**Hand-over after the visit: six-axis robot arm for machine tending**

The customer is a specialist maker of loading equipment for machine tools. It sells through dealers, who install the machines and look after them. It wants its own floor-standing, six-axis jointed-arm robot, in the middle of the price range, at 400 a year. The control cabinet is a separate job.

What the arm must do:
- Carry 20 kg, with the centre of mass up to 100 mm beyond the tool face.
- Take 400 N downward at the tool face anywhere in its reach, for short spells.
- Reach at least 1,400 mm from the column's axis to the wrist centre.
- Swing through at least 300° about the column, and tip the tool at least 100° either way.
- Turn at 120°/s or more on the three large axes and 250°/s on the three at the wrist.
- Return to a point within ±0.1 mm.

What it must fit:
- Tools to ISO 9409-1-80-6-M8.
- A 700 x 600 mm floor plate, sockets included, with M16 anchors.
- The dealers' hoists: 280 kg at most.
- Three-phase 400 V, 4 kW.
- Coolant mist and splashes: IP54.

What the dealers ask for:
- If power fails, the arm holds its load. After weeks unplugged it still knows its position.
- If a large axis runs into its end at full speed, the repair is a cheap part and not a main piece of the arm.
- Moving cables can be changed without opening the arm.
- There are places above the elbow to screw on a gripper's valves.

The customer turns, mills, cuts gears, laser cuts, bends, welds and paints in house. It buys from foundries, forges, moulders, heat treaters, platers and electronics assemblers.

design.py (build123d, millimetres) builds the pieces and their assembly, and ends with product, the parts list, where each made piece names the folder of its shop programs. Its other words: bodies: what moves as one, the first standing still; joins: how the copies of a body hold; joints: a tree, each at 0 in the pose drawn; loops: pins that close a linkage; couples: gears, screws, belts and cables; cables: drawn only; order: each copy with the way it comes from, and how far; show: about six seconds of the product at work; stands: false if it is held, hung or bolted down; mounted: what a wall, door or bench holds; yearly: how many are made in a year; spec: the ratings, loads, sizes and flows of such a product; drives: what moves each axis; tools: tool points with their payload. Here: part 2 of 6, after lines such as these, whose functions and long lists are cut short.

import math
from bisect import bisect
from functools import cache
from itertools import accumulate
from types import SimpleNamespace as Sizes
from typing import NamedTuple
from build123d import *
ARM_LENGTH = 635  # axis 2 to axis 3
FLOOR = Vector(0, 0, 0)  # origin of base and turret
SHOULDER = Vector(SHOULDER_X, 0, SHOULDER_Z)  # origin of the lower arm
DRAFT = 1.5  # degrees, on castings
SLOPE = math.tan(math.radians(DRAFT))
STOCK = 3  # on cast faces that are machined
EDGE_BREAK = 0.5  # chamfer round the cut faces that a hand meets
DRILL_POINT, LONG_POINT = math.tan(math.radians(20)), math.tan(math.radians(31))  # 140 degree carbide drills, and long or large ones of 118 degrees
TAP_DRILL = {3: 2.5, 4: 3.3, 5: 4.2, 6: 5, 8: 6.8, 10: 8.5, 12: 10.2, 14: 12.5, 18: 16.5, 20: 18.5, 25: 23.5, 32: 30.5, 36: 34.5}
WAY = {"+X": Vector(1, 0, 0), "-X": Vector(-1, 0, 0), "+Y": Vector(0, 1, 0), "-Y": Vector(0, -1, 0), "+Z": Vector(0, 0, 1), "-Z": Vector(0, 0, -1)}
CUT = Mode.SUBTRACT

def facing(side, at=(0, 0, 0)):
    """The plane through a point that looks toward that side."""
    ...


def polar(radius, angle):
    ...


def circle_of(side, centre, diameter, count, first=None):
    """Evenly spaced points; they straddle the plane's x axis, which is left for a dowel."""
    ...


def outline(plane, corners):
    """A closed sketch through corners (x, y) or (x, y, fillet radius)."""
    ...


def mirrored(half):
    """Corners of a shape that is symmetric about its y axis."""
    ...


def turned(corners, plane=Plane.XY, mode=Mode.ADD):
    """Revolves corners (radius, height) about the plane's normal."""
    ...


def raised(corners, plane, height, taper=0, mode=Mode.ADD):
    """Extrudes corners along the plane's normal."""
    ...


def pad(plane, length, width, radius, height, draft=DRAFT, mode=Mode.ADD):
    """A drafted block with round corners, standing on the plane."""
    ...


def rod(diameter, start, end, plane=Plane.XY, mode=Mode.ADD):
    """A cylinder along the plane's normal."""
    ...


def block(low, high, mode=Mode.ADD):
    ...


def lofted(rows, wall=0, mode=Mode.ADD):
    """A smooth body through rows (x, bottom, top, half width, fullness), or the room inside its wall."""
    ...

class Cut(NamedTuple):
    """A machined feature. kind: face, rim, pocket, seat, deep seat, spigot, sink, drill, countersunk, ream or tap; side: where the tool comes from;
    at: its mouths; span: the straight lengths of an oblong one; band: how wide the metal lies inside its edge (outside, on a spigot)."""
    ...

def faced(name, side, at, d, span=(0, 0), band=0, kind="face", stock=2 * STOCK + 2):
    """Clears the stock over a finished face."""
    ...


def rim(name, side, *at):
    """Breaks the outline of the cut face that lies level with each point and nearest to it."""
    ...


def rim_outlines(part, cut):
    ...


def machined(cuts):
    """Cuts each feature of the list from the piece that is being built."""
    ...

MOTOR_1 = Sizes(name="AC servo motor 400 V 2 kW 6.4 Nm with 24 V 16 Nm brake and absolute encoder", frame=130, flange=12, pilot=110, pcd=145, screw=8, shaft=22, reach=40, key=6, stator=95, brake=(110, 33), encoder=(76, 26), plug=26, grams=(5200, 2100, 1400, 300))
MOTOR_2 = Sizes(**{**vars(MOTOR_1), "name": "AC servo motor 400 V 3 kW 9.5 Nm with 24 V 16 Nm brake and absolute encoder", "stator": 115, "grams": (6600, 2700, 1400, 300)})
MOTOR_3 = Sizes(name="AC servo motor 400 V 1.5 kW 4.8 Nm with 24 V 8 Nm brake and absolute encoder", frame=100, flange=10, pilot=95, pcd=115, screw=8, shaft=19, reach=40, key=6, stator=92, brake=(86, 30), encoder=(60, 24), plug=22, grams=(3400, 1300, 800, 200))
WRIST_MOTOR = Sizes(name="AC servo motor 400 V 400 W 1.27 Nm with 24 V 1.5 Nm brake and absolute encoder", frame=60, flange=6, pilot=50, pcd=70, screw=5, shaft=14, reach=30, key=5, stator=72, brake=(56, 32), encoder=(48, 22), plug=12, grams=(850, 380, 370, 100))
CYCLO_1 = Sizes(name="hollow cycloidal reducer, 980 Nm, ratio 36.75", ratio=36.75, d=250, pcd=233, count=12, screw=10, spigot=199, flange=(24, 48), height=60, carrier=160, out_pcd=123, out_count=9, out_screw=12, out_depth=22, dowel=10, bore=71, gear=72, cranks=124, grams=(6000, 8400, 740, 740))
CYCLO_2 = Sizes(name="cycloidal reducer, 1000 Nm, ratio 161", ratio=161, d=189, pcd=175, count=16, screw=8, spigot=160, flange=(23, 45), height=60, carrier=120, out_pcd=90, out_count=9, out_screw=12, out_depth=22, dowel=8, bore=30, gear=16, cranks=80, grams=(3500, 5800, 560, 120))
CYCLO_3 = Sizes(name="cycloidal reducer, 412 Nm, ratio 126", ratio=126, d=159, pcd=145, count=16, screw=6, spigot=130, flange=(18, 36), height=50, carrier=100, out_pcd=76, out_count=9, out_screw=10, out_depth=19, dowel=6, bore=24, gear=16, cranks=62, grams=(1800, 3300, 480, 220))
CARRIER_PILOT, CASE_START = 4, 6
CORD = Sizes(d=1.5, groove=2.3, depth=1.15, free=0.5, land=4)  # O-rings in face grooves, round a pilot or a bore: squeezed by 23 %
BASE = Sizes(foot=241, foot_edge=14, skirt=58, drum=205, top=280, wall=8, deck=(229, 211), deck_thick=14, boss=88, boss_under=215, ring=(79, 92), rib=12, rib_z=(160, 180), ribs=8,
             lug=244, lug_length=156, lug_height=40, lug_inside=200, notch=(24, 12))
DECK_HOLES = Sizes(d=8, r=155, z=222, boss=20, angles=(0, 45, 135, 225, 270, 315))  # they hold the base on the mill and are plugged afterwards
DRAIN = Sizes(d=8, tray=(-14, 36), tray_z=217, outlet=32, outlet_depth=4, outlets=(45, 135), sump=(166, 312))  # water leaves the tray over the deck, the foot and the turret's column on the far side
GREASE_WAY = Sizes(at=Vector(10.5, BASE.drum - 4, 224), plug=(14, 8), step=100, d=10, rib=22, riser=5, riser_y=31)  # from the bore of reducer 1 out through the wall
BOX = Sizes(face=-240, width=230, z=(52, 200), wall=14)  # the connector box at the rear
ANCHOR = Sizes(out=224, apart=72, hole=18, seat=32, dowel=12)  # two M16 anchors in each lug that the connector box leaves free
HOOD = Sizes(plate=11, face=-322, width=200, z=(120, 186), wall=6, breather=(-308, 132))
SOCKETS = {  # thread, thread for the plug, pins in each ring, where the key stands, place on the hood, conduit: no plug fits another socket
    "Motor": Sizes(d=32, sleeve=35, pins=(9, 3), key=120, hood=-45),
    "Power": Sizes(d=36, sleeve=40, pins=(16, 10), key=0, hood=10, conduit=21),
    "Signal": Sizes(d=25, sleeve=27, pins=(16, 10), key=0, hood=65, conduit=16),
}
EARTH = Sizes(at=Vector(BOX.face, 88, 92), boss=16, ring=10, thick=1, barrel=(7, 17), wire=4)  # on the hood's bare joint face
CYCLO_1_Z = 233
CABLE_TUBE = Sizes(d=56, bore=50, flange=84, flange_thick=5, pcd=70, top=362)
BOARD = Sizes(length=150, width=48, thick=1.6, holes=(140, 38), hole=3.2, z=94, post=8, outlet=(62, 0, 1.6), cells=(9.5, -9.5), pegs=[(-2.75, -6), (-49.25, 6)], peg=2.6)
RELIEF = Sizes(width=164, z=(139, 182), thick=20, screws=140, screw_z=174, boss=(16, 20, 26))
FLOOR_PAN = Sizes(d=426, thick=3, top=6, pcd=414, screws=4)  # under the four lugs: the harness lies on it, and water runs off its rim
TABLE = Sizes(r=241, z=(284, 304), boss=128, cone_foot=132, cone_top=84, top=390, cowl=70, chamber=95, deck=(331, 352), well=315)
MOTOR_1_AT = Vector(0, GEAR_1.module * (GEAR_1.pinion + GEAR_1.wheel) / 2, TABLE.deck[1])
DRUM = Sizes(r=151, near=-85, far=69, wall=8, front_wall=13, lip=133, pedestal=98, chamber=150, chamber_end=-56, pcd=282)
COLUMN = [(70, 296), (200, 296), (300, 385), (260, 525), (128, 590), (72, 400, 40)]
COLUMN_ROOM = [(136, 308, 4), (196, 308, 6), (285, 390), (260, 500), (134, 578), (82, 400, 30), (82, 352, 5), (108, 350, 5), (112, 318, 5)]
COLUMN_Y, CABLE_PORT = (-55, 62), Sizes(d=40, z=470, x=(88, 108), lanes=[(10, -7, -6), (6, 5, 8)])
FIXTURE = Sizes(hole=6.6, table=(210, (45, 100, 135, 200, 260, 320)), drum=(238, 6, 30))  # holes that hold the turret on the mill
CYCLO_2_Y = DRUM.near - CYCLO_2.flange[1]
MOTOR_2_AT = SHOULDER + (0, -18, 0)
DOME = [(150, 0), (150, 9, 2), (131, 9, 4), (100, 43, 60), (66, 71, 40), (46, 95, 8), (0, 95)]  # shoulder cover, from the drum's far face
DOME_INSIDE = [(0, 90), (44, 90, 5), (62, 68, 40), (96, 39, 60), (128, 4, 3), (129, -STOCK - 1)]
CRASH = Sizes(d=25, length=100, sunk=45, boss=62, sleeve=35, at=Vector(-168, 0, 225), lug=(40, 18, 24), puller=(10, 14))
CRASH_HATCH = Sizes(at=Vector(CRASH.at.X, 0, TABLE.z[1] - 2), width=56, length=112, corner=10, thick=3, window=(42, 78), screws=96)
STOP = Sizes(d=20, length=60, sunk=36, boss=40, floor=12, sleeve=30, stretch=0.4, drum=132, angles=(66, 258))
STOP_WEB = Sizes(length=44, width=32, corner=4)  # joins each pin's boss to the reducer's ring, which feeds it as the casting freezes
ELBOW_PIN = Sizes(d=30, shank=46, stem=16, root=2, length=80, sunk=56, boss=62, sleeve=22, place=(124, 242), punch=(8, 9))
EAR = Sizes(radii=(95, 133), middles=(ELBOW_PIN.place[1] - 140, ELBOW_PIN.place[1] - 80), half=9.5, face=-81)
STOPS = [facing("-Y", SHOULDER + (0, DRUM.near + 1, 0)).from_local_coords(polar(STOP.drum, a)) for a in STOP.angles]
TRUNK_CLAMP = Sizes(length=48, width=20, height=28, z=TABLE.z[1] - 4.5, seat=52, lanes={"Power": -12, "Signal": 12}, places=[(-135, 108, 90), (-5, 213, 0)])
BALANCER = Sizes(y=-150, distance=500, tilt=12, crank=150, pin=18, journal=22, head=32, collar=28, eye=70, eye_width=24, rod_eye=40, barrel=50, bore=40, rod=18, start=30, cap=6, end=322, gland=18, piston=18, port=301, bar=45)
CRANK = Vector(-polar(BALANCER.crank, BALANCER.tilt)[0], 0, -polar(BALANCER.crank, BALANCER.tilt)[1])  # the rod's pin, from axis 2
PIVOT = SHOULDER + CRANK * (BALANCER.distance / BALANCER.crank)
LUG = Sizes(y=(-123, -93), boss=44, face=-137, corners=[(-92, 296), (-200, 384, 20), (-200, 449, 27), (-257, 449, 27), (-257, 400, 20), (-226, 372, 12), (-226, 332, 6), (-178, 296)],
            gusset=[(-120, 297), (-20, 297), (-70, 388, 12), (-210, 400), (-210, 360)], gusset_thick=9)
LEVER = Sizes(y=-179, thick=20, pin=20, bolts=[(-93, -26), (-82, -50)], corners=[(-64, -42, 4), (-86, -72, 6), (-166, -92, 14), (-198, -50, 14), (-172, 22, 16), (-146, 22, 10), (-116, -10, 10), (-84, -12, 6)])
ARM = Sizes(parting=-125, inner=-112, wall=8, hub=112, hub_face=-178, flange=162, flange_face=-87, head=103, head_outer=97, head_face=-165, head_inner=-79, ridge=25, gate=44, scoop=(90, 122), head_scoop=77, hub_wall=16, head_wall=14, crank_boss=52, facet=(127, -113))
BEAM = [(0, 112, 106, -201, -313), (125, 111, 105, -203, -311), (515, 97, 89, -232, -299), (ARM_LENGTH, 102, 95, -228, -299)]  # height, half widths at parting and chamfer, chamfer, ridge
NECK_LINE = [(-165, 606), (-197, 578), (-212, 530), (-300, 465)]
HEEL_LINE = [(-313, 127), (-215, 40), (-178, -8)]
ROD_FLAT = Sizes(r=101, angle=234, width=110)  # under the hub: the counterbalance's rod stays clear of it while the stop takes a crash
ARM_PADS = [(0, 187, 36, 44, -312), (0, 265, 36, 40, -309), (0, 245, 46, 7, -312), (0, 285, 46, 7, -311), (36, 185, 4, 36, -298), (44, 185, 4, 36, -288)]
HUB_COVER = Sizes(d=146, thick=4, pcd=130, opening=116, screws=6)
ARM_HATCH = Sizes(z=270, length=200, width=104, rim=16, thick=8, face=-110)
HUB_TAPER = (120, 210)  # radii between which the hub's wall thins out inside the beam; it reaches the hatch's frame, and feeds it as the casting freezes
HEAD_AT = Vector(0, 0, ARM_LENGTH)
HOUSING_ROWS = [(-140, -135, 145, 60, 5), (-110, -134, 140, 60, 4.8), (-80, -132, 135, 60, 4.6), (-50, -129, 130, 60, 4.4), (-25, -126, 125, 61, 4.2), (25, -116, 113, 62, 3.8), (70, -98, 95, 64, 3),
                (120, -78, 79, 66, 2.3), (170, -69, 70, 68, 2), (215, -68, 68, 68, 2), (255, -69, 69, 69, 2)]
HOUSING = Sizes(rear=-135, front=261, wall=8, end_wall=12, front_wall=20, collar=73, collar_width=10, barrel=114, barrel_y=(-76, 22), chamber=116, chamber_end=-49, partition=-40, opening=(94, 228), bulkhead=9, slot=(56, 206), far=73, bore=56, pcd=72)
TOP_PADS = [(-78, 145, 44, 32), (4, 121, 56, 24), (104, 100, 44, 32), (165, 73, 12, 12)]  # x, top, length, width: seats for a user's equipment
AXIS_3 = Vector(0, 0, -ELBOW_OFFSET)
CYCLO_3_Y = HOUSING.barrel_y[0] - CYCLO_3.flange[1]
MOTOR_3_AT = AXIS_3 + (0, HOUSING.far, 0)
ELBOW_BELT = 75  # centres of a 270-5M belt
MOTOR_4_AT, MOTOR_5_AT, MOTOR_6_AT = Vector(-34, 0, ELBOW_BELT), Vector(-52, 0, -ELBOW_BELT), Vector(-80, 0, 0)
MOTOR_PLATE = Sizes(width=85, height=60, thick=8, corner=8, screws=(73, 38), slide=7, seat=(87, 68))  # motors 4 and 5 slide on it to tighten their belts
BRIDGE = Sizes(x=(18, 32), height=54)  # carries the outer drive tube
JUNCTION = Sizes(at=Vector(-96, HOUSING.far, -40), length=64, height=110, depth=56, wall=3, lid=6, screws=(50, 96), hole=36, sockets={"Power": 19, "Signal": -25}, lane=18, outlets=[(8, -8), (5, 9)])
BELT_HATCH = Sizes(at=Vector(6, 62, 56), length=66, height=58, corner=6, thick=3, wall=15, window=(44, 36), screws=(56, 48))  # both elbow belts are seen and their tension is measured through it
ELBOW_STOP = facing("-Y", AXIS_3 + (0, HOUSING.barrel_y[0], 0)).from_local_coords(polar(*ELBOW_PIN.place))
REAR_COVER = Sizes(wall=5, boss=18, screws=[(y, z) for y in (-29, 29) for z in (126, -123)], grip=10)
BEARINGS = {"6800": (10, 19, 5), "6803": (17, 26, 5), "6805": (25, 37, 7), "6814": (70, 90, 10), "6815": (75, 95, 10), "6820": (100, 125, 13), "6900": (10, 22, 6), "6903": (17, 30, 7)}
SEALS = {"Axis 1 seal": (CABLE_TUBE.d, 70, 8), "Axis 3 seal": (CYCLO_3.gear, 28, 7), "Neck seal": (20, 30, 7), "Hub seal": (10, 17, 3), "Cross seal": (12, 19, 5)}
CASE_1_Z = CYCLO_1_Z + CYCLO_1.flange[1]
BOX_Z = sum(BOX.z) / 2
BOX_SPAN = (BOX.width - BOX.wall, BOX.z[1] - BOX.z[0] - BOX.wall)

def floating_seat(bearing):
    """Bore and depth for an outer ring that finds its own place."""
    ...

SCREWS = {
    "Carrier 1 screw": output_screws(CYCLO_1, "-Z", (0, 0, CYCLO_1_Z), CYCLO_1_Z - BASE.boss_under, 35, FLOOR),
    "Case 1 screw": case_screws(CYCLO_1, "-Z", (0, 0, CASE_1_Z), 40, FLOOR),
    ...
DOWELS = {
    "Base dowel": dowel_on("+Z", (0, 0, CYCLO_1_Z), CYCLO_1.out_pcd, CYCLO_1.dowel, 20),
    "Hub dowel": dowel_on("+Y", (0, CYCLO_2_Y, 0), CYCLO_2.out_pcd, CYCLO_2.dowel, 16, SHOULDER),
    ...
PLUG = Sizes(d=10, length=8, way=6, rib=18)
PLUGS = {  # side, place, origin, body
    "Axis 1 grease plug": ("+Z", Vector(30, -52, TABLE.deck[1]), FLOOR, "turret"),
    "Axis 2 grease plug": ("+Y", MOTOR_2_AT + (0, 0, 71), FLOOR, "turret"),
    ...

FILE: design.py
def plug_holes(name, passage=0, wall=PLUG.length + 4):
    side, at, *_ = PLUGS[name]
    return [Cut("grease plug", "tap", side, [at + WAY[side] * 3], PLUG.d, wall + 6), *([Cut("grease way", "drill", side, [at], PLUG.way, passage)] if passage else [])]


# Mastering: each axis has a reamed hole in both its links. With the axis at zero, a gauge pin goes through both (axes 1 to 3),
# or a gauge with two pins bridges them (axes 4 to 6, underneath)
GAUGE = Sizes(d=6, depth=6, table=(-220, 40), shoulder=polar(135, 160), elbow=polar(107, EAR.middles[0]))


def gauge_hole(side, at, depth=GAUGE.depth):
    return Cut("gauge hole", "ream", side, [Vector(at)], GAUGE.d, depth)


# ---------------------------------------------------------------- castings: a body with its stock, the room of its cores, and what is machined
def roofed(low, high, reach, span=600):
    """Gives top and bottom their draft away from the parting at y = 0."""
    lean = reach * math.tan(math.radians(1))
    raised([(0, low), (reach, low + lean), (reach, high - lean), (0, high), (-reach, high - lean), (-reach, low + lean)], facing("+X", (-span / 2, 0, 0)), span, mode=Mode.INTERSECT)


def peaked_ends(rear, front, pull="+Y", reach=200):
    """Gives the two ends along x their draft away from the parting."""
    lean, plane = reach * math.tan(math.radians(1)), Plane.XY if pull == "+Y" else Plane.XZ
    raised([(rear, 0), (rear + lean, -reach), (front - lean, -reach), (front, 0), (front - lean, reach), (rear + lean, reach)], plane.offset(-reach), 2 * reach, mode=Mode.INTERSECT)


def drum_at(z):
    return BASE.drum - (z - BASE.skirt) * math.tan(math.radians(1.1))


DECK_PLUGS = [Vector(*polar(DECK_HOLES.r, angle), DECK_HOLES.z) for angle in DECK_HOLES.angles]


@cache
def base_body():
    b, top = BASE, drum_at(BASE.top)
    with BuildPart() as body:
        turned([(0, -STOCK), (b.foot + 0.5, -STOCK), (b.foot, b.foot_edge, 5), (b.drum, b.skirt, 10), (top, b.top, 2), (top - b.wall + 1, b.top, 2), (top - b.wall - 1, b.deck[1], 5),
                (b.boss + 3, b.deck[0], 3), (b.boss, CYCLO_1_Z + CARRIER_PILOT + STOCK, 2), (0, CYCLO_1_Z + CARRIER_PILOT + STOCK)])
        for angle in range(0, 360, 90):
            pad(Plane.XY.offset(-STOCK).rotated((0, 0, angle)).shift_origin((*polar(b.lug - 30, angle), -STOCK)), 62, b.lug_length + 2, 5, b.lug_height + STOCK)
        for way in (1, -1):
            pad(facing("-Z", (0, way * b.lug, b.skirt)), b.notch[0] + 3, 2 * b.notch[1] + 3, 5, b.skirt + STOCK, mode=CUT)
        for at, d in ((CRASH.at, CRASH.boss), *[(p, DECK_HOLES.boss) for p in DECK_PLUGS]):
            turned([(0, b.deck[1] - at.Z - 2), (d / 2 + 0.5, b.deck[1] - at.Z - 2), (d / 2, 0, 2), (0, 0)], facing("+Z", at))
        pad(facing("+Z", (GREASE_WAY.at.X, (b.boss + top) / 2 - 4, b.deck[1] - 2)), GREASE_WAY.rib + 2, top - b.boss, 2, GREASE_WAY.at.Z + GREASE_WAY.rib / 2 - b.deck[1] + 2)
        front = -150
        with BuildPart(mode=Mode.PRIVATE) as box:
            pad(facing("+Z", ((BOX.face - STOCK - 4 + front) / 2, 0, BOX.z[0])), front - BOX.face + STOCK + 4, BOX.width + 8, 7, BOX.z[1] - BOX.z[0])
        add(box.part)
    return body.part


@cache
def base_room():
    b, (inner, outer), (high, low) = BASE, BASE.ring, [z - BASE.deck_thick for z in BASE.deck]
    with BuildPart() as room:
        turned([(0, -30), (b.foot - 19, -30), (b.foot - 20, 10, 10), (b.drum - b.wall, b.skirt - 12, 20), (drum_at(low) - b.wall, low, 10), (outer + 2, high, 8), (outer, b.rib_z[0], 3), (inner, b.rib_z[0], 3), (inner - 2, b.boss_under - STOCK), (0, b.boss_under - STOCK)])
        for angle in range(0, 360, 90):
            pad(facing("-Z", (0, 0, b.lug_height + 10)).rotated((0, 0, angle)).shift_origin((*polar(b.lug_inside + 30, angle), b.lug_height + 10)), 60, b.lug_length - 60, 12, 90, mode=CUT)
        for k in range(b.ribs):
            raised([(outer - 4, high + 2), (b.drum, low + 2), (b.drum, b.rib_z[1]), (outer - 4, b.rib_z[0] + 1)], Plane.XZ.rotated((0, 0, 360 * (k + 0.5) / b.ribs)).offset(-b.rib / 2), b.rib, mode=CUT)
        pad(facing("+X", (BOX.face - 30, 0, BOX_Z)), BOX_SPAN[0] - BOX.wall, BOX_SPAN[1] - BOX.wall, 12, 108)
        turned([(0, 0), (CRASH.boss / 2, 0), (CRASH.boss / 2, CRASH.sunk + STOP.floor, 6), (0, CRASH.sunk + STOP.floor)], facing("-Z", CRASH.at - (0, 0, 2)), CUT)
    return room.part


ANCHORS = [Vector(ANCHOR.out, way * ANCHOR.apart / 2).rotate(Axis.Z, angle) for angle in (-90, 0, 90) for way in (1, -1)]
BASE_HOLES = Cut("fixture holes", "tap", "+Z", DECK_PLUGS, DECK_HOLES.d, DECK_HOLES.z - BASE.deck[1] + BASE.deck_thick)
BASE_CUTS = [
    BASE_HOLES,
    faced("floor face", "-Z", (0, 0, 0), 2 * BASE.lug + 36, band=72, stock=STOCK + 1),
    Cut("water outlets", "pocket", "-Z", [Vector(polar(BASE.foot - 10, angle)) for angle in DRAIN.outlets], DRAIN.outlet, DRAIN.outlet_depth),
    faced("screw seat under the deck", "-Z", (0, 0, BASE.boss_under), 2 * BASE.boss - 24, kind="pocket", stock=STOCK + 1),
    Cut("O-ring's recess", "pocket", "-Z", [Vector(0, 0, BASE.boss_under)], CABLE_TUBE.d + 2 * CORD.groove, CORD.depth),
    SCREWS["Cable tube screw"].tapped("cable tube screws"),
    Cut("floor pan's recess", "pocket", "-Z", [FLOOR], FLOOR_PAN.d + 2, FLOOR_PAN.top, band=16),
    SCREWS["Floor pan screw"].tapped("floor pan screws"),
    rim("floor face's edge", "-Z", (0, BASE.foot, 0), (0, -BASE.foot, 0)),
    Cut("anchor holes", "drill", "-Z", ANCHORS, ANCHOR.hole, BASE.lug_height + 1),
    Cut("floor dowels", "ream", "-Z", [Vector(way * ANCHOR.out, 0, 0) for way in (1, -1)], ANCHOR.dowel, 16),
    faced("reducer boss", "+Z", (0, 0, CYCLO_1_Z + CARRIER_PILOT), 2 * BASE.boss + 8, kind="pocket", stock=STOCK + 1),
    Cut("carrier pilot", "seat", "+Z", [Vector(0, 0, CYCLO_1_Z + CARRIER_PILOT)], CYCLO_1.carrier, CARRIER_PILOT),
    Cut("cable tube bore", "seat", "+Z", [Vector(0, 0, CYCLO_1_Z)], CABLE_TUBE.d, CYCLO_1_Z - BASE.boss_under + 1),
    SCREWS["Carrier 1 screw"].passing("carrier screws", from_below=True),
    DOWELS["Base dowel"].seat("+Z"),
    Cut("anchor seats", "sink", "+Z", [p + (0, 0, BASE.skirt) for p in ANCHORS], ANCHOR.seat, BASE.skirt - BASE.lug_height + 2),
    faced("connector box", "-X", (BOX.face, 0, BOX_Z + 2), 20, (BOX.width, BOX.z[1] - BOX.z[0] - 10)),
    SCREWS["Hood screw"].tapped("hood screws"),
    Cut("crash pin", "ream", "+Z", [CRASH.at], CRASH.d, CRASH.sunk, point=LONG_POINT),
    gauge_hole("+Z", (*GAUGE.table, BOX.z[1])),
    Cut("tray drains", "drill", "+Y", [Vector(x, BASE.drum, DRAIN.tray_z) for x in DRAIN.tray], DRAIN.d, 2 * BASE.wall + 2),
    Cut("grease plug", "tap", "+Y", [GREASE_WAY.at + (0, 3, 0)], GREASE_WAY.plug[0], GREASE_WAY.plug[1] + 7),
    Cut("grease way", "drill", "+Y", [GREASE_WAY.at], TAP_DRILL[GREASE_WAY.plug[0]], GREASE_WAY.step, point=LONG_POINT),
    Cut("grease way", "drill", "+Y", [GREASE_WAY.at - (0, GREASE_WAY.step, 0)], GREASE_WAY.d, GREASE_WAY.at.Y - GREASE_WAY.step - GREASE_WAY.riser_y - 3, point=LONG_POINT),
    Cut("grease way", "drill", "+Z", [Vector(GREASE_WAY.at.X, GREASE_WAY.riser_y, CYCLO_1_Z)], GREASE_WAY.riser, CYCLO_1_Z - GREASE_WAY.at.Z + 1, point=LONG_POINT),
]


def casting(body, room, cuts):
    with BuildPart() as piece:
        add(body)
        add(room, mode=CUT)
        machined([cut for cut in cuts if cut.kind != "rim"])
        for cut in cuts:
            if cut.kind == "rim":
                chamfer([edge for wire in rim_outlines(piece.part, cut) for edge in wire.edges()], cut.depth)
    return piece.part


BOX_BEVEL = Sizes(start=BOX.width / 2 - EDGE_BREAK, run=6)  # the upright edges of the connector box's face are broken back to the hood's width


def make_base():
    start, run = BOX_BEVEL.start, BOX_BEVEL.run
    with BuildPart() as base:
        add(casting(base_body(), base_room(), BASE_CUTS))
        for way in (1, -1):
            raised([(BOX.face - 1, way * (start - 1)), (BOX.face + run, way * (start + run)), (BOX.face - 1, way * (start + run))], Plane.XY.offset(BOX.z[0] - 1), BOX.z[1] - BOX.z[0] + 2, mode=CUT)
    return base.part


HOOD_AT = Vector(BOX.face, 0, sum(HOOD.z) / 2)


@cache
def hood_body():
    high, deep = HOOD.z[1] - HOOD.z[0], BOX.face - HOOD.face
    with BuildPart() as body:
        pad(facing("-X", (BOX.face + STOCK, 0, BOX_Z)), BOX.width + 1, BOX.z[1] - BOX.z[0] + 1, 6, HOOD.plate + STOCK + 1)
        pad(facing("-X", HOOD_AT), HOOD.width + 2, high, 10, deep + 2)
        turned([(0, 0), (EARTH.boss / 2 + 1, 0), (EARTH.boss / 2, EARTH.boss, 2), (0, EARTH.boss)], facing("-X", EARTH.at))
    return body.part


@cache
def hood_room():
    with BuildPart() as room:
        pad(facing("-X", HOOD_AT + (STOCK + 1, 0, 0)), HOOD.width + 2 - 2 * HOOD.wall, HOOD.z[1] - HOOD.z[0] - 2 * HOOD.wall, 6, BOX.face - HOOD.face + STOCK - HOOD.wall - 1)
        width, height, depth = RELIEF.boss
        for at in SCREWS["Strain relief screw"].under(RELIEF.thick - STOCK - 1):
            pad(facing("-X", at + (0, 0, (height - width) / 2)), width, height, 6, depth, mode=CUT)
    return room.part


BREATHER_AT = Vector(HOOD.breather[0], 2 - HOOD.width / 2, HOOD.breather[1])
HOOD_CUTS = [
    faced("joint face", "+X", (BOX.face, 0, BOX_Z), 20, (BOX.width, BOX.z[1] - BOX.z[0]), stock=STOCK + 1),
    Cut("board posts", "tap", "+X", SCREWS["Board screw"].under(BOARD.thick + BOARD.post), 3, 6),
    SCREWS["Earth screw"].tapped("earth screw"),
    SCREWS["Strain relief screw"].tapped("strain relief screws"),
    faced("socket face", "-X", (HOOD.face, 0, HOOD_AT.Z), 20, (HOOD.width, HOOD.z[1] - HOOD.z[0] - 12), stock=STOCK),
    *[Cut(f"{name} socket", "tap", "-X", [Vector(HOOD.face, s.hood, HOOD_AT.Z)], s.d, HOOD.wall + 6) for name, s in SOCKETS.items()],
    SCREWS["Hood screw"].sunk("screw seats", 3),
    SCREWS["Hood screw"].passing("screw holes", from_below=True),
    Cut("breather's spot face", "sink", "-Y", [BREATHER_AT - (0, 3, 0)], 16, 3),
    Cut("breather", "tap", "-Y", [BREATHER_AT], 8, HOOD.wall + 3),
]


def make_connector_hood():
    return casting(hood_body(), hood_room(), HOOD_CUTS)


def both_ways(corners, near, far):
    """Extrudes a side view away from the parting at y = 0, with draft."""
    raised(corners, Plane.XZ, -near, DRAFT)
    raised(corners, Plane.XZ, -far, DRAFT)


@cache
def turret_body():
    t, d, notch = TABLE, DRUM, MOTOR_1_AT.Y - MOTOR_1.frame / 2 - 3
    with BuildPart() as table:
        rod(2 * t.r, *t.z)
        roofed(*t.z, t.r + 1)
    with BuildPart() as cone:
        turned([(0, CASE_1_Z - 6), (t.boss, CASE_1_Z - 6), (t.boss + 3, t.z[0] + 8), (t.cone_foot + 3, t.z[1] - 7), (t.cone_top, t.top), (0, t.top)])
        roofed(CASE_1_Z - 5, t.top - 1, t.cone_foot + 10)
        block((-t.r, notch, t.deck[1]), (t.r, t.r, t.top), CUT)
    with BuildPart() as body:
        add(table.part)
        add(cone.part)
        pad(facing("+Y", (0, 20, t.deck[1] + 6 - 32)), MOTOR_1.frame + 3, 64, 8, MOTOR_1_AT.Y + MOTOR_1.frame / 2 - 17, draft=1)
        both_ways(COLUMN, *COLUMN_Y)
        length, width, height = CRASH.lug
        both_ways([(-CRASH.at.X + way * length / 2, z, 3) for way, z in ((-1, t.z[0] + 6), (-1, t.z[0] - height), (1, t.z[0] - height), (1, t.z[0] + 6))], -width / 2, width / 2)
        turned([(0, d.near - STOCK), (d.pedestal, d.near - STOCK), (d.pedestal + 3, d.near + 1), (d.r + d.near * SLOPE, d.near + 1), (d.r, 0), (d.r - (d.far + STOCK) * SLOPE, d.far + STOCK), (0, d.far + STOCK)], facing("+Y", SHOULDER))
        raised(LUG.corners, Plane.XZ.offset(-LUG.y[1]), LUG.y[1] - LUG.y[0], DRAFT)
        raised(LUG.gusset, Plane.XZ.offset(-LUG.y[1]), LUG.gusset_thick, DRAFT)
        turned([(0, -LUG.y[0] - 1), (LUG.boss / 2 + 1, -LUG.y[0] - 1), (LUG.boss / 2, STOCK - LUG.face), (0, STOCK - LUG.face)], facing("-Y", PIVOT))
    return body.part


@cache
def turret_room():
    t, d, seat = TABLE, DRUM, MOTOR_2_AT.Y + STOCK
    with BuildPart() as column:
        raised(COLUMN_ROOM, Plane.XZ.offset(-COLUMN_Y[0] - d.wall), COLUMN_Y[0] - COLUMN_Y[1] + 2 * d.wall)
        rod(2 * d.pedestal + 6, d.near, seat + 1, facing("+Y", SHOULDER), CUT)
        rod(CABLE_PORT.d, 60, 140, facing("+X", (0, 0, CABLE_PORT.z)))
    with BuildPart() as room:
        turned([(0, 250), (t.chamber, 250), (t.chamber - 2, t.deck[0], 6), (CABLE_TUBE.d / 2 + 3, t.deck[0]), (CABLE_TUBE.d / 2 + 3, t.deck[1] + 2), (0, t.deck[1] + 2)])
        turned([(0, t.deck[1]), (t.cowl - 2, t.deck[1], 5), (t.cowl, t.top + 20), (0, t.top + 20)])
        block((-t.r, MOTOR_1_AT.Y - MOTOR_1.frame / 2 - 2.5, t.deck[1] - 2), (t.r, t.r, t.deck[1] + 7), CUT)
        turned([(0, t.well - 4), (46, t.well - 4, 5), (48, t.top + 20), (0, t.top + 20)], facing("+Z", (0, MOTOR_1_AT.Y, 0)))
        turned([(0, d.near - 30), (72, d.near - 30), (71, d.chamber_end, 6), (50, d.chamber_end + 16, 6), (50, seat), (d.pedestal, seat, 4), (d.pedestal + 2, d.near + d.front_wall, 6), (d.r - d.wall - 2, d.near + d.front_wall, 6),
                (d.r - d.wall - 1, d.far - 22, 6), (d.lip, d.far - 14, 4), (d.lip, d.far + 40), (0, d.far + 40)], facing("+Y", SHOULDER))
        add(column.part)
        for at in STOPS:
            turned([(0, 0), (STOP.boss / 2, 0), (STOP.boss / 2, STOP.sunk + STOP.floor, 4), (0, STOP.sunk + STOP.floor)], facing("+Y", at), CUT)
            inward = (SHOULDER + (0, at.Y, 0) - at).normalized()
            pad(Plane(at + inward * STOP_WEB.length / 2, x_dir=inward, z_dir=WAY["+Y"]), STOP_WEB.length, STOP_WEB.width, STOP_WEB.corner, STOP.sunk + STOP.floor - STOP_WEB.corner, mode=CUT)
    return room.part


TABLE_HOLES = Cut("fixture holes", "drill", "+Z", [Vector(*polar(FIXTURE.table[0], a), TABLE.z[1]) for a in FIXTURE.table[1]], FIXTURE.hole, TABLE.z[1] - TABLE.z[0] + 1)
DRUM_HOLES = Cut("fixture holes", "drill", "-Y", circle_of("-Y", SHOULDER + (0, DRUM.near, 0), *FIXTURE.drum), FIXTURE.hole, DRUM.front_wall + 1)
AXIS_1_SEAL_Z = TABLE.deck[0] + floating_seat("6814")[1]
TURRET_CUTS = [
    TABLE_HOLES,
    DRUM_HOLES,
    faced("reducer 1 face", "-Z", (0, 0, CASE_1_Z), 2 * TABLE.boss + 12, band=44, kind="pocket", stock=7),
    Cut("reducer 1 pilot", "seat", "-Z", [Vector(0, 0, CASE_1_Z)], CYCLO_1.spigot, CYCLO_1.height - CYCLO_1.flange[1] + 1, band=8),
    Cut("centre gear's bearing", "seat", "-Z", [Vector(0, 0, TABLE.deck[0])], *floating_seat("6814")),
    Cut("seal seat", "seat", "-Z", [Vector(0, 0, AXIS_1_SEAL_Z)], *SEALS["Axis 1 seal"][1:]),
    SCREWS["Case 1 screw"].tapped("reducer 1 screws"),
    faced("motor 1 face", "+Z", MOTOR_1_AT + (0, 4, 0), 20, (MOTOR_1.frame - 16, MOTOR_1.frame - 6), kind="pocket"),
    Cut("motor 1 pilot", "seat", "+Z", [MOTOR_1_AT], MOTOR_1.pilot, 8, band=10),
    Cut("room for the pinion", "pocket", "+Z", [Vector(0, MOTOR_1_AT.Y, TABLE.well)], 58, 6.5),
    Cut("room for its screw", "sink", "+Z", [Vector(0, MOTOR_1_AT.Y, TABLE.well - 6.5)], 34, 10),
    SCREWS["Motor 1 screw"].tapped("motor 1 screws"),
    *plug_holes("Axis 1 grease plug", wall=TABLE.deck[1] - TABLE.deck[0] + 1),
    SCREWS["Clamp screw"].tapped("clamp screws"),
    Cut("hatch's seat", "pocket", "+Z", [CRASH_HATCH.at + (0, 0, STOCK)], 2 * CRASH_HATCH.corner + 1, STOCK, (CRASH_HATCH.width - 2 * CRASH_HATCH.corner, CRASH_HATCH.length - 2 * CRASH_HATCH.corner)),
    Cut("crash pin's window", "pocket", "+Z", [CRASH_HATCH.at], CRASH_HATCH.window[0], CRASH_HATCH.at.Z - TABLE.z[0] + 0.5, (0, CRASH_HATCH.window[1] - CRASH_HATCH.window[0])),
    SCREWS["Crash hatch screw"].tapped("hatch screws"),
    Cut("trunk clamps' seats", "pocket", "+Z", SCREWS["Trunk clamp screw"].under(TRUNK_CLAMP.height - 4), TRUNK_CLAMP.seat, 4),
    SCREWS["Trunk clamp screw"].tapped("trunk clamp screws")._replace(depth=TRUNK_CLAMP.z - TABLE.z[0] + 1),
    faced("reducer 2 face", "-Y", SHOULDER + (0, DRUM.near, 0), 2 * DRUM.pedestal + 10, band=36, kind="pocket", stock=STOCK + 1),
    Cut("reducer 2 pilot", "seat", "-Y", [SHOULDER + (0, DRUM.near, 0)], CYCLO_2.spigot, CYCLO_2.height - CYCLO_2.flange[1] + 1, band=12),
    Cut("room for the spur gears", "pocket", "-Y", [SHOULDER + (0, DRUM.near + 15, 0)], DRUM.chamber, DRUM.chamber_end - DRUM.near - 15, band=16),
    SCREWS["Case 2 screw"].tapped("reducer 2 screws"),
    Cut("stop pin", "ream", "-Y", STOPS, STOP.d, STOP.sunk, point=LONG_POINT),
    gauge_hole("+Z", (*GAUGE.table, TABLE.z[1]), TABLE.z[1] - TABLE.z[0] + 1),
    gauge_hole("-Y", facing("-Y", SHOULDER + (0, DRUM.near + 1, 0)).from_local_coords(GAUGE.shoulder)),
    Cut("sump drain", "drill", "+Y", [Vector(DRAIN.sump[0], COLUMN_Y[1], DRAIN.sump[1])], DRAIN.d, DRUM.wall + 2),
    SCREWS["Bracket screw"].tapped("bracket screws"),
    faced("pivot boss", "-Y", PIVOT + (0, LUG.face, 0), LUG.boss + 8, kind="pocket", stock=STOCK + 1),
    Cut("pivot pin", "ream", "-Y", [PIVOT + (0, LUG.face, 0)], BALANCER.pin, LUG.y[1] - LUG.face + 2),
    faced("cover face", "+Y", SHOULDER + (0, DRUM.far, 0), 2 * DRUM.r + 4, band=24, kind="pocket", stock=STOCK + 1),
    faced("motor 2 face", "+Y", MOTOR_2_AT, 2 * DRUM.pedestal + 6, band=54, kind="pocket", stock=STOCK + 1),
    Cut("motor 2 pilot", "seat", "+Y", [MOTOR_2_AT], MOTOR_2.pilot, 8, band=8),
    SCREWS["Motor 2 screw"].tapped("motor 2 screws"),
    SCREWS["Shoulder cover screw"].tapped("cover screws"),
    *plug_holes("Axis 2 grease plug", 42),
]


def make_turret():
    return casting(turret_body(), turret_room(), TURRET_CUTS)


@cache
def shoulder_cover_body():
    with BuildPart() as body:
        turned([(0, -STOCK), (DOME[0][0] + 0.3, -STOCK), *DOME[1:]])
    return body.part


@cache
def shoulder_cover_room():
    with BuildPart() as room:
        turned([*DOME_INSIDE, (0, DOME_INSIDE[-1][1])])
    return room.part


DOME_SCREWS = SCREWS["Shoulder cover screw"]._replace(side="+Z", at=circle_of("+Z", (0, 0, SCREWS["Shoulder cover screw"].grip), DRUM.pcd, 6))
SHOULDER_COVER_CUTS = [faced("joint face", "-Z", FLOOR, 2 * DRUM.r + 4, band=28, stock=STOCK + 1), DOME_SCREWS.countersunk("screw holes")]


def make_shoulder_cover():
    return casting(shoulder_cover_body(), shoulder_cover_room(), SHOULDER_COVER_CUTS)


def beam(wall):
    """The lower arm's chamfered beam, or the room in it."""
    a, slant = ARM, wall * math.tan(math.radians(22.5))
    with BuildPart() as part:
        sections = []
        for z, half, shoulder, chamfer, ridge in BEAM:
            corners = [(half - 9 - slant, a.inner - wall, 4), (half - wall, a.parting - slant / 2), (shoulder - wall, chamfer + slant, 6), (a.ridge - slant, ridge + wall, 6)]
            sections.append(outline(Plane.XY.offset(z), mirrored(corners)))
        loft(sections, ruled=True)
        neck = [(y + wall * 0.8, z - wall * 0.8) for y, z in NECK_LINE]
        heel = [(y + wall * 0.8, z + wall * 0.8) for y, z in HEEL_LINE]
        across = facing("+X", (-150, 0, 0))
        raised([(a.head_face + wall * 0.8, ARM_LENGTH + 20), *neck, (neck[-1][0] - 34, neck[-1][1] - 26), (-400, ARM_LENGTH + 20)], across, 300, mode=CUT)
        raised([(heel[0][0] - 18, heel[0][1] + 17), *heel, (heel[-1][0], -30), (-400, -30)], across, 300, mode=CUT)
    return part.part


def scoop(wall):
    """The recesses that lay hub and head open."""
    turned([(0, -ARM.hub_face - wall), (ARM.scoop[0] + wall, -ARM.hub_face - wall, 4), (ARM.scoop[1] + 4 + wall, 320), (0, 320)], facing("-Y"), CUT)
    turned([(0, -ARM.head_face - 1.5 * wall), (ARM.head_scoop + wall, -ARM.head_face - 1.5 * wall, 3), (ARM.head_scoop + 20 + wall, 260), (0, 260)], facing("-Y", HEAD_AT), CUT)


def facet(wall):
    """The slanted flat on the front of the shoulder flange."""
    (x, y), beyond = ARM.facet, 1.2
    far = x + beyond * (ARM.flange - x)
    raised([(x, ARM.parting + wall), (far, ARM.parting + beyond * (y - ARM.parting) + wall), (far, ARM.parting)] + [(x, ARM.parting)] * bool(wall), Plane.XY.offset(-ARM.hub), 2 * ARM.hub, mode=CUT)


def rod_flat(wall):
    r, inner, outer = ROD_FLAT.r - wall, LUG.face + wall, LEVER.y - 2 * STOCK
    corners = [(r, inner, 3), (r - (inner - outer) * SLOPE, outer), (ARM.hub + 10, outer), (ARM.hub + 10, inner + 4)]
    raised(corners, Plane.XY.rotated((0, -ROD_FLAT.angle, 0)).offset(-ROD_FLAT.width / 2), ROD_FLAT.width, mode=CUT)


@cache
def arm_body():
    a = ARM
    with BuildPart() as body:
        add(beam(0))
        turned([(0, -a.parting), (a.hub, -a.parting), (a.hub - 4, -a.hub_face, 4), (0, -a.hub_face)], facing("-Y"))
        scoop(0)
        turned([(0, a.parting), (a.flange, a.parting), (a.flange - 1, a.flange_face + STOCK), (0, a.flange_face + STOCK)], facing("+Y"))
        facet(0)
        for middle in EAR.middles:
            corners = [(*polar(r, way * EAR.half - middle), 3) for way in (1, -1) for r in EAR.radii[::way]]
            raised(corners, facing("+Y", HEAD_AT + (0, a.parting, 0)), EAR.face - a.parting, DRAFT)
        turned([(0, a.head_face), (a.head_outer, a.head_face, 3), (a.head, a.parting), (a.head - 1.2, a.head_inner + STOCK), (0, a.head_inner + STOCK)], facing("+Y", HEAD_AT))
        turned([(0, LUG.face - STOCK), (a.crank_boss / 2 - 6, LUG.face - STOCK), (a.crank_boss / 2, a.parting), (a.crank_boss / 2 - 1, a.flange_face - 2, 3), (0, a.flange_face - 2)], facing("+Y", CRANK))
        for x, z in LEVER.bolts:
            turned([(0, -a.parting), (16, -a.parting), (14, STOCK - LEVER.y), (0, STOCK - LEVER.y)], facing("-Y", (x, 0, z)))
        pad(facing("+Y", (0, a.inner - 2, ARM_HATCH.z)), ARM_HATCH.width + 4, ARM_HATCH.length + 4, 10, ARM_HATCH.face + STOCK - a.inner + 2, draft=10)
        rod_flat(0)
        for x, z, width, height, top in ARM_PADS:
            pad(facing("-Y", (x, top + a.wall, z)), width, height, 1.5, a.wall)
    return body.part


@cache
def arm_room():
    a, hub_seat, head_seat = ARM, CYCLO_2_Y - ARM.hub_wall - STOCK, CYCLO_3_Y - ARM.head_wall - STOCK
    with BuildPart() as room:
        add(beam(a.wall))
        scoop(a.wall + 3)
        block((-150, -330, -20), (150, -100, 30), CUT)
        block((-150, -330, ARM_LENGTH - 40), (150, -100, ARM_LENGTH + 30), CUT)
        turned([(0, hub_seat), (HUB_TAPER[0], hub_seat, 20), (HUB_TAPER[1], a.inner), (0, a.inner)], facing("+Y"), CUT)
        turned([(0, head_seat), (a.head, head_seat, 10), (a.head + 25, a.inner), (0, a.inner)], facing("+Y", HEAD_AT), CUT)
        block((-ARM_HATCH.width / 2 - 2, a.inner - 14, ARM_HATCH.z - ARM_HATCH.length / 2 - 2), (ARM_HATCH.width / 2 + 2, a.inner, ARM_HATCH.z + ARM_HATCH.length / 2 + 2), CUT)
        mouth = HUB_COVER.opening / 2 - STOCK
        turned([(0, hub_seat + 0.5), (a.hub - 12, hub_seat + 0.5, 5), (a.hub - 14, a.hub_face + 14, 5), (mouth, a.hub_face + 14), (mouth - 1, a.hub_face - 30), (0, a.hub_face - 30)], facing("+Y"))
        turned([(0, head_seat + 0.5), (a.head - 12, head_seat + 0.5, 5), (a.head - 14, a.head_face + 14, 5), (mouth, a.head_face + 14), (mouth - 1, a.head_face - 30), (0, a.head_face - 30)], facing("+Y", HEAD_AT))
        pad(facing("+Y", (0, a.inner - 20, ARM_HATCH.z)), ARM_HATCH.width - 2 * ARM_HATCH.rim, ARM_HATCH.length - 2 * ARM_HATCH.rim, 12, 50)
        for unit, at, face, mouth_y in ((CYCLO_2, FLOOR, CYCLO_2_Y, a.flange_face), (CYCLO_3, HEAD_AT, CYCLO_3_Y, a.head_inner)):
            turned([(0, face + STOCK), (unit.carrier / 2 - 7, face + STOCK), (unit.carrier / 2 - 3, face + 7), (unit.spigot / 2 - 8, face + 7), (unit.spigot / 2 - 1, face + 14), (unit.d / 2 - 2, face + 14, 4), (unit.d / 2, mouth_y + 10), (0, mouth_y + 10)], facing("+Y", at))
        turned([(a.hub + 2, a.parting + 10, 5), (a.flange - 12, a.parting + 10, 5), (a.flange - 10, a.flange_face + 10), (a.hub, a.flange_face + 10)], facing("+Y"))
        facet(a.wall - 0.5)
        rod_flat(a.wall + 3)
        turned([(0, a.parting), (a.crank_boss / 2 + 1, a.parting), (a.crank_boss / 2 - 2, a.flange_face + 12), (0, a.flange_face + 12)], facing("+Y", CRANK), CUT)
        for x, z in LEVER.bolts:
            rod(26, -a.parting - 5, -a.hub_face, facing("-Y", (x, 0, z)), CUT)
    return room.part


def joint_cuts(unit, at, face, mouth, screws, dowel):
    """The lower arm's seat for a reducer's carrier, and room for its case."""
    return [
        Cut("room for the case", "pocket", "+Y", [at + (0, mouth, 0)], unit.d + 6, mouth - face - CARRIER_PILOT - 7, band=14),
        Cut("room for the seal", "pocket", "+Y", [at + (0, face + 15, 0)], unit.d + 6, 4),
        Cut("carrier's rim", "pocket", "+Y", [at + (0, face + 11, 0)], unit.spigot + 4, 11 - CARRIER_PILOT, band=32),
        Cut("carrier pilot", "seat", "+Y", [at + (0, face + CARRIER_PILOT, 0)], unit.carrier, CARRIER_PILOT),
        SCREWS[screws].passing("carrier screws", from_below=True, beyond=STOCK + 1),
        DOWELS[dowel].seat("+Y"),
    ]


def cover_cuts(at, face, seat, screws):
    return [
        Cut("cover recess", "pocket", "-Y", [at + (0, face - 1, 0)], HUB_COVER.d + 1, HUB_COVER.thick + 1, band=22),
        Cut("opening", "pocket", "-Y", [at + (0, face + HUB_COVER.thick, 0)], HUB_COVER.opening, seat - STOCK - 1 - face - HUB_COVER.thick, band=8),
        faced("screw seat", "-Y", at + (0, seat, 0), HUB_COVER.opening, kind="pocket", stock=STOCK + 1),
        SCREWS[screws].tapped("cover screws"),
    ]


ARM_CUTS = [
    faced("shoulder flange", "+Y", (0, ARM.flange_face, 0), 2 * ARM.flange + 4, band=74, kind="pocket", stock=STOCK + 1),
    faced("head", "+Y", HEAD_AT + (0, ARM.head_inner, 0), 2 * ARM.head + 4, band=30, kind="pocket", stock=STOCK + 1),
    Cut("gate's stub", "pocket", "+Y", [Vector(0, ARM.flange_face + STOCK, 2 - ARM.flange - 10)], 20, ARM.flange_face - ARM.parting + STOCK + 1, (ARM.gate + 12, 0)),
    *joint_cuts(CYCLO_2, FLOOR, CYCLO_2_Y, ARM.flange_face, "Carrier 2 screw", "Hub dowel"),
    *joint_cuts(CYCLO_3, HEAD_AT, CYCLO_3_Y, ARM.head_inner, "Carrier 3 screw", "Head dowel"),
    faced("hatch", "+Y", (0, ARM_HATCH.face, ARM_HATCH.z), 20, (ARM_HATCH.width - 10, ARM_HATCH.length - 10), band=26, kind="pocket", stock=STOCK + 1),
    SCREWS["Hatch screw"].tapped("hatch screws"),
    *cover_cuts(FLOOR, ARM.hub_face, CYCLO_2_Y - ARM.hub_wall, "Hub cover screw"),
    *cover_cuts(HEAD_AT, ARM.head_face, CYCLO_3_Y - ARM.head_wall, "Head cover screw"),
    gauge_hole("-Y", facing("-Y", (0, ARM.parting, 0)).from_local_coords(GAUGE.shoulder), 12),
    gauge_hole("-Y", facing("-Y", HEAD_AT + (0, ARM.parting, 0)).from_local_coords(GAUGE.elbow), EAR.face - ARM.parting + 1),
    *plug_holes("Axis 2 drain plug", wall=ARM.hub_wall + 1),
    *plug_holes("Axis 3 drain plug", wall=ARM.head_wall + 1),
    Cut("lever pads", "pocket", "-Y", [Vector(x, LEVER.y - STOCK - 1, z) for x, z in LEVER.bolts], 34, STOCK + 1),
    SCREWS["Lever screw"].tapped("lever screws"),
    faced("crank boss", "-Y", CRANK + (0, LUG.face, 0), ARM.crank_boss - 4, kind="pocket", stock=STOCK + 1),
    Cut("crank pin", "ream", "-Y", [CRANK + (0, LUG.face, 0)], BALANCER.pin, ARM.flange_face - LUG.face + 2),
    rim("shoulder flange's edge", "+Y", (0, ARM.flange_face, ARM.flange)),
    rim("head's edge", "+Y", HEAD_AT + (0, ARM.head_inner, 0)),
    rim("hatch face's edge", "+Y", (0, ARM_HATCH.face, ARM_HATCH.z)),
]


def make_lower_arm():
    return casting(arm_body(), arm_room(), ARM_CUTS)

@cache
def elbow_body():
    h, near, far = HOUSING, *HOUSING.barrel_y
    with BuildPart() as body:
        lofted(HOUSING_ROWS)
        turned([(0, h.front - h.collar_width), (h.collar - 1, h.front - h.collar_width), (h.collar, h.front - h.collar_width + 3), (h.collar, h.front + 8), (0, h.front + 8)], facing("+X"))
        peaked_ends(h.rear - STOCK, h.front + STOCK)
        turned([(0, near - STOCK), (h.barrel - 1, near - STOCK), (h.barrel + 1, 0), (h.barrel, far, 10), (0, far)], facing("+Y", AXIS_3))
        pad(facing("+Y", AXIS_3 + (0, 30, 0)), MOTOR_3.frame + 10, MOTOR_3.frame + 10, 10, h.far + STOCK - 30)
        pad(facing("+Y", (JUNCTION.at.X, 30, JUNCTION.at.Z)), JUNCTION.length + 4, JUNCTION.height + 4, 8, h.far + STOCK - 30)
        pad(facing("+Y", (BELT_HATCH.at.X, 30, BELT_HATCH.at.Z)), BELT_HATCH.length + 2, BELT_HATCH.height + 2, BELT_HATCH.corner + 1, BELT_HATCH.at.Y + 2 - 30)
        turned([(0, -STOCK), (ELBOW_PIN.boss / 2, -STOCK), (ELBOW_PIN.boss / 2 + 2, -near), (0, -near)], facing("+Y", ELBOW_STOP))
        for x, top, length, width in TOP_PADS:
            both_ways([(x - length / 2, top - 32), (x + length / 2, top - 32), (x + length / 2, top + 2, 3), (x - length / 2, top + 2, 3)], -width / 2, width / 2)
    return body.part


@cache
def elbow_room():
    h, wide = HOUSING, 200
    seats = [x - STOCK for x in (MOTOR_5_AT.X + MOTOR_PLATE.thick, MOTOR_6_AT.X, MOTOR_4_AT.X + MOTOR_PLATE.thick)]
    backs, step = [x + STOCK + h.bulkhead for x in seats], ELBOW_BELT / 2 + 3
    with BuildPart() as room:
        lofted(HOUSING_ROWS, h.wall)
        turned([(0, h.barrel_y[0] + 10), (h.barrel - h.wall, h.barrel_y[0] + 10, 4), (h.barrel - h.wall, h.barrel_y[1] - h.wall, 6), (0, h.barrel_y[1] - h.wall)], facing("+Y", AXIS_3))
        pad(facing("+Y", (JUNCTION.at.X - 2, 30, JUNCTION.at.Z + 10)), 42, 62, 14, h.far - h.end_wall - 30)
        block((-wide, -wide, -wide), (h.rear + h.end_wall, wide, wide), CUT)
        block((h.front - h.front_wall, -wide, -wide), (h.front + 20, wide, wide), CUT)
        raised([(seats[0], -wide), (seats[0], -step, 3), (seats[1], -step, 3), (seats[1], step, 3), (seats[2], step, 3), (seats[2], wide),
                (backs[2], wide), (backs[2], step - 9, 3), (backs[1], step - 9, 3), (backs[1], 9 - step, 3), (backs[0], 9 - step, 3), (backs[0], -wide)], Plane.XZ.offset(-wide / 2), wide, mode=CUT)
        pad(facing("+X", (backs[1], 0, 0)), *h.slot, h.slot[0] / 2 - 1, backs[2] - backs[1] + 2, draft=0)
        pad(facing("+Z", PLUGS["Axis 3 grease plug"][1] - (0, PLUG.rib / 2, 0)), PLUG.rib, 2 * PLUG.rib, PLUG.rib / 2 - 1, h.barrel - h.chamber / 2, draft=0, mode=CUT)
        turned([(0, 0), (ELBOW_PIN.boss / 2 - 2, 0), (ELBOW_PIN.boss / 2 - 2, ELBOW_PIN.sunk + STOP.floor, 10), (0, ELBOW_PIN.sunk + STOP.floor)], facing("+Y", ELBOW_STOP), CUT)
        turned([(0, -wide), (h.chamber / 2 + 24, -wide), (h.chamber / 2 + 24, h.partition - 14), (h.chamber / 2 + 6, h.partition, 6), (0, h.partition)], facing("+Y", AXIS_3), CUT)
        pad(facing("-Y", BELT_HATCH.at), BELT_HATCH.length + 2, BELT_HATCH.height + 2, BELT_HATCH.corner, BELT_HATCH.wall, mode=CUT)
        pad(facing("-Y", AXIS_3 + (0, h.far, 0)), MOTOR_3.frame + 6, MOTOR_3.frame + 6, 10, 25, mode=CUT)
        pad(facing("+Y", (sum(BRIDGE.x) / 2 - STOCK / 2, -wide / 2, 0)), BRIDGE.x[1] - BRIDGE.x[0] + STOCK, BRIDGE.height, 4, wide, draft=0, mode=CUT)
        pad(facing("+X", (h.rear - 40, 0, 0)), *h.opening, 14, 40 + h.end_wall + 4)
        for y, z in REAR_COVER.screws:
            rod(REAR_COVER.boss, h.rear, h.rear + 22, facing("+X", (0, y, z)), CUT)
        rod(h.bore - 8, h.front - h.front_wall - 5, h.front + 40, facing("+X"))
        rod(MOTOR_3.pilot - 8, h.far - 30, h.far + 30, facing("+Y", AXIS_3))
        rod(WRIST_MOTOR.pilot - 8, -8, h.bulkhead + 4, facing("+X", MOTOR_6_AT))
        turned([(0, h.barrel_y[0] - 30), (h.chamber / 2 - 1, h.barrel_y[0] - 30), (h.chamber / 2 - 2, h.chamber_end - STOCK, 4), (0, h.chamber_end - STOCK)], facing("+Y", AXIS_3))
    return room.part


ELBOW_CUTS = [
    faced("reducer 3 face", "-Y", AXIS_3 + (0, HOUSING.barrel_y[0], 0), 2 * HOUSING.barrel + 4, band=62, stock=STOCK + 1),
    faced("stop pin's boss", "-Y", ELBOW_STOP, ELBOW_PIN.boss + 8, kind="pocket", stock=STOCK + 1),
    Cut("stop pin's seat", "deep seat", "-Y", [ELBOW_STOP], ELBOW_PIN.d, ELBOW_PIN.sunk),
    Cut("punch hole", "drill", "-Y", [ELBOW_STOP + (0, ELBOW_PIN.sunk, -ELBOW_PIN.punch[1])], ELBOW_PIN.punch[0], -ELBOW_STOP.Y - ELBOW_PIN.sunk + 1),
    gauge_hole("-Y", facing("-Y", AXIS_3 + (0, HOUSING.barrel_y[0], 0)).from_local_coords(GAUGE.elbow)),
    Cut("reducer 3 pilot", "seat", "-Y", [AXIS_3 + (0, HOUSING.barrel_y[0], 0)], CYCLO_3.spigot, CYCLO_3.height - CYCLO_3.flange[1] + 1, band=12),
    Cut("room for the spur gears", "pocket", "-Y", [AXIS_3 + (0, HOUSING.barrel_y[0] + 14, 0)], HOUSING.chamber, HOUSING.chamber_end - HOUSING.barrel_y[0] - 14),
    Cut("seal seat", "seat", "-Y", [AXIS_3 + (0, HOUSING.chamber_end, 0)], *SEALS["Axis 3 seal"][1:]),
    Cut("input shaft passage", "sink", "-Y", [AXIS_3 + (0, HOUSING.chamber_end + SEALS["Axis 3 seal"][2], 0)], CYCLO_3.gear + 4, 5),
    SCREWS["Case 3 screw"].tapped("reducer 3 screws"),
    faced("motor 3 and junction box faces", "+Y", (-36, HOUSING.far, -35), 20, (180, 112), stock=STOCK + 1),
    Cut("motor 3 pilot", "seat", "+Y", [MOTOR_3_AT], MOTOR_3.pilot, 6, band=8),
    Cut("cable hole", "pocket", "+Y", [JUNCTION.at], JUNCTION.hole, 20),
    SCREWS["Motor 3 screw"].tapped("motor 3 screws"),
    SCREWS["Junction box screw"].tapped("junction box screws"),
    faced("belt hatch", "+Y", BELT_HATCH.at + (0, 0, 1), 10, (BELT_HATCH.length - 4, BELT_HATCH.height - 6), kind="pocket", stock=STOCK + 1),
    Cut("belt window", "pocket", "+Y", [BELT_HATCH.at], 16, BELT_HATCH.wall + 2, tuple(size - 16 for size in BELT_HATCH.window)),
    SCREWS["Belt hatch screw"].tapped("belt hatch screws"),
    faced("rear face", "-X", (HOUSING.rear, 0, 6), 20, (110, 274), band=50, stock=STOCK + 1),
    faced("motor 6 face", "-X", MOTOR_6_AT, 20, (WRIST_MOTOR.frame - 12, WRIST_MOTOR.frame + 4), kind="pocket", stock=STOCK + 1),
    Cut("motor 6 pilot", "seat", "-X", [MOTOR_6_AT], WRIST_MOTOR.pilot, HOUSING.bulkhead + 1, band=6),
    *[faced("motor plate's seat", "-X", at + (MOTOR_PLATE.thick, 0, 0), 20, tuple(size - 20 for size in MOTOR_PLATE.seat), 30, "pocket", stock) for at, stock in ((MOTOR_4_AT, 10), (MOTOR_5_AT, 26))],
    *[SCREWS[f"{name} screw"].tapped("motor screws")._replace(depth=HOUSING.bulkhead + 2) for name in ("Plate 4", "Plate 5", "Motor 6")],
    Cut("bearing's spot face", "sink", "-X", [Vector(BRIDGE.x[0] - STOCK - 1, 0, 0)], 44, STOCK + 1),
    Cut("outer tube bearing", "deep seat", "-X", [Vector(BRIDGE.x[0], 0, 0)], *floating_seat("6805")),
    Cut("outer tube passage", "sink", "-X", [Vector(BRIDGE.x[0] + BEARINGS["6805"][2], 0, 0)], 33, BRIDGE.x[1] - BRIDGE.x[0] - 5),
    SCREWS["Rear cover screw"].tapped("rear cover screws"),
    faced("forearm face", "+X", (HOUSING.front, 0, 0), 2 * HOUSING.collar + 4, stock=STOCK + 3),
    Cut("forearm pilot", "seat", "+X", [Vector(HOUSING.front, 0, 0)], HOUSING.bore, HOUSING.front_wall + 1, band=6),
    SCREWS["Forearm screw"].tapped("forearm screws"),
    DOWELS["Forearm dowel"].seat("+X"),
    *plug_holes("Axis 3 grease plug", 62),
    *[cut for x, top, length, width in TOP_PADS[::2] for cut in (
        faced("equipment pad", "+Z", (x, 0, top), 20, (length - 14, width - 14), kind="pocket", stock=STOCK),
        Cut("equipment screws", "tap", "+Z", [Vector(x + way * length / 4, 0, top) for way in (1, -1)], 6, 8))],
    *[rim("equipment pad's edge", "+Z", (x, 0, top)) for x, top, *_ in TOP_PADS[::2]],
    rim("barrel's edge", "-Y", (0, HOUSING.barrel_y[0], 0)),
    rim("far pads' edges", "+Y", MOTOR_3_AT, JUNCTION.at),
    rim("rear face's edge", "-X", (HOUSING.rear, 0, 0)),
    rim("collar's edge", "+X", (HOUSING.front, 0, 0)),
]


def make_elbow_housing():
    return casting(elbow_body(), elbow_room(), ELBOW_CUTS)
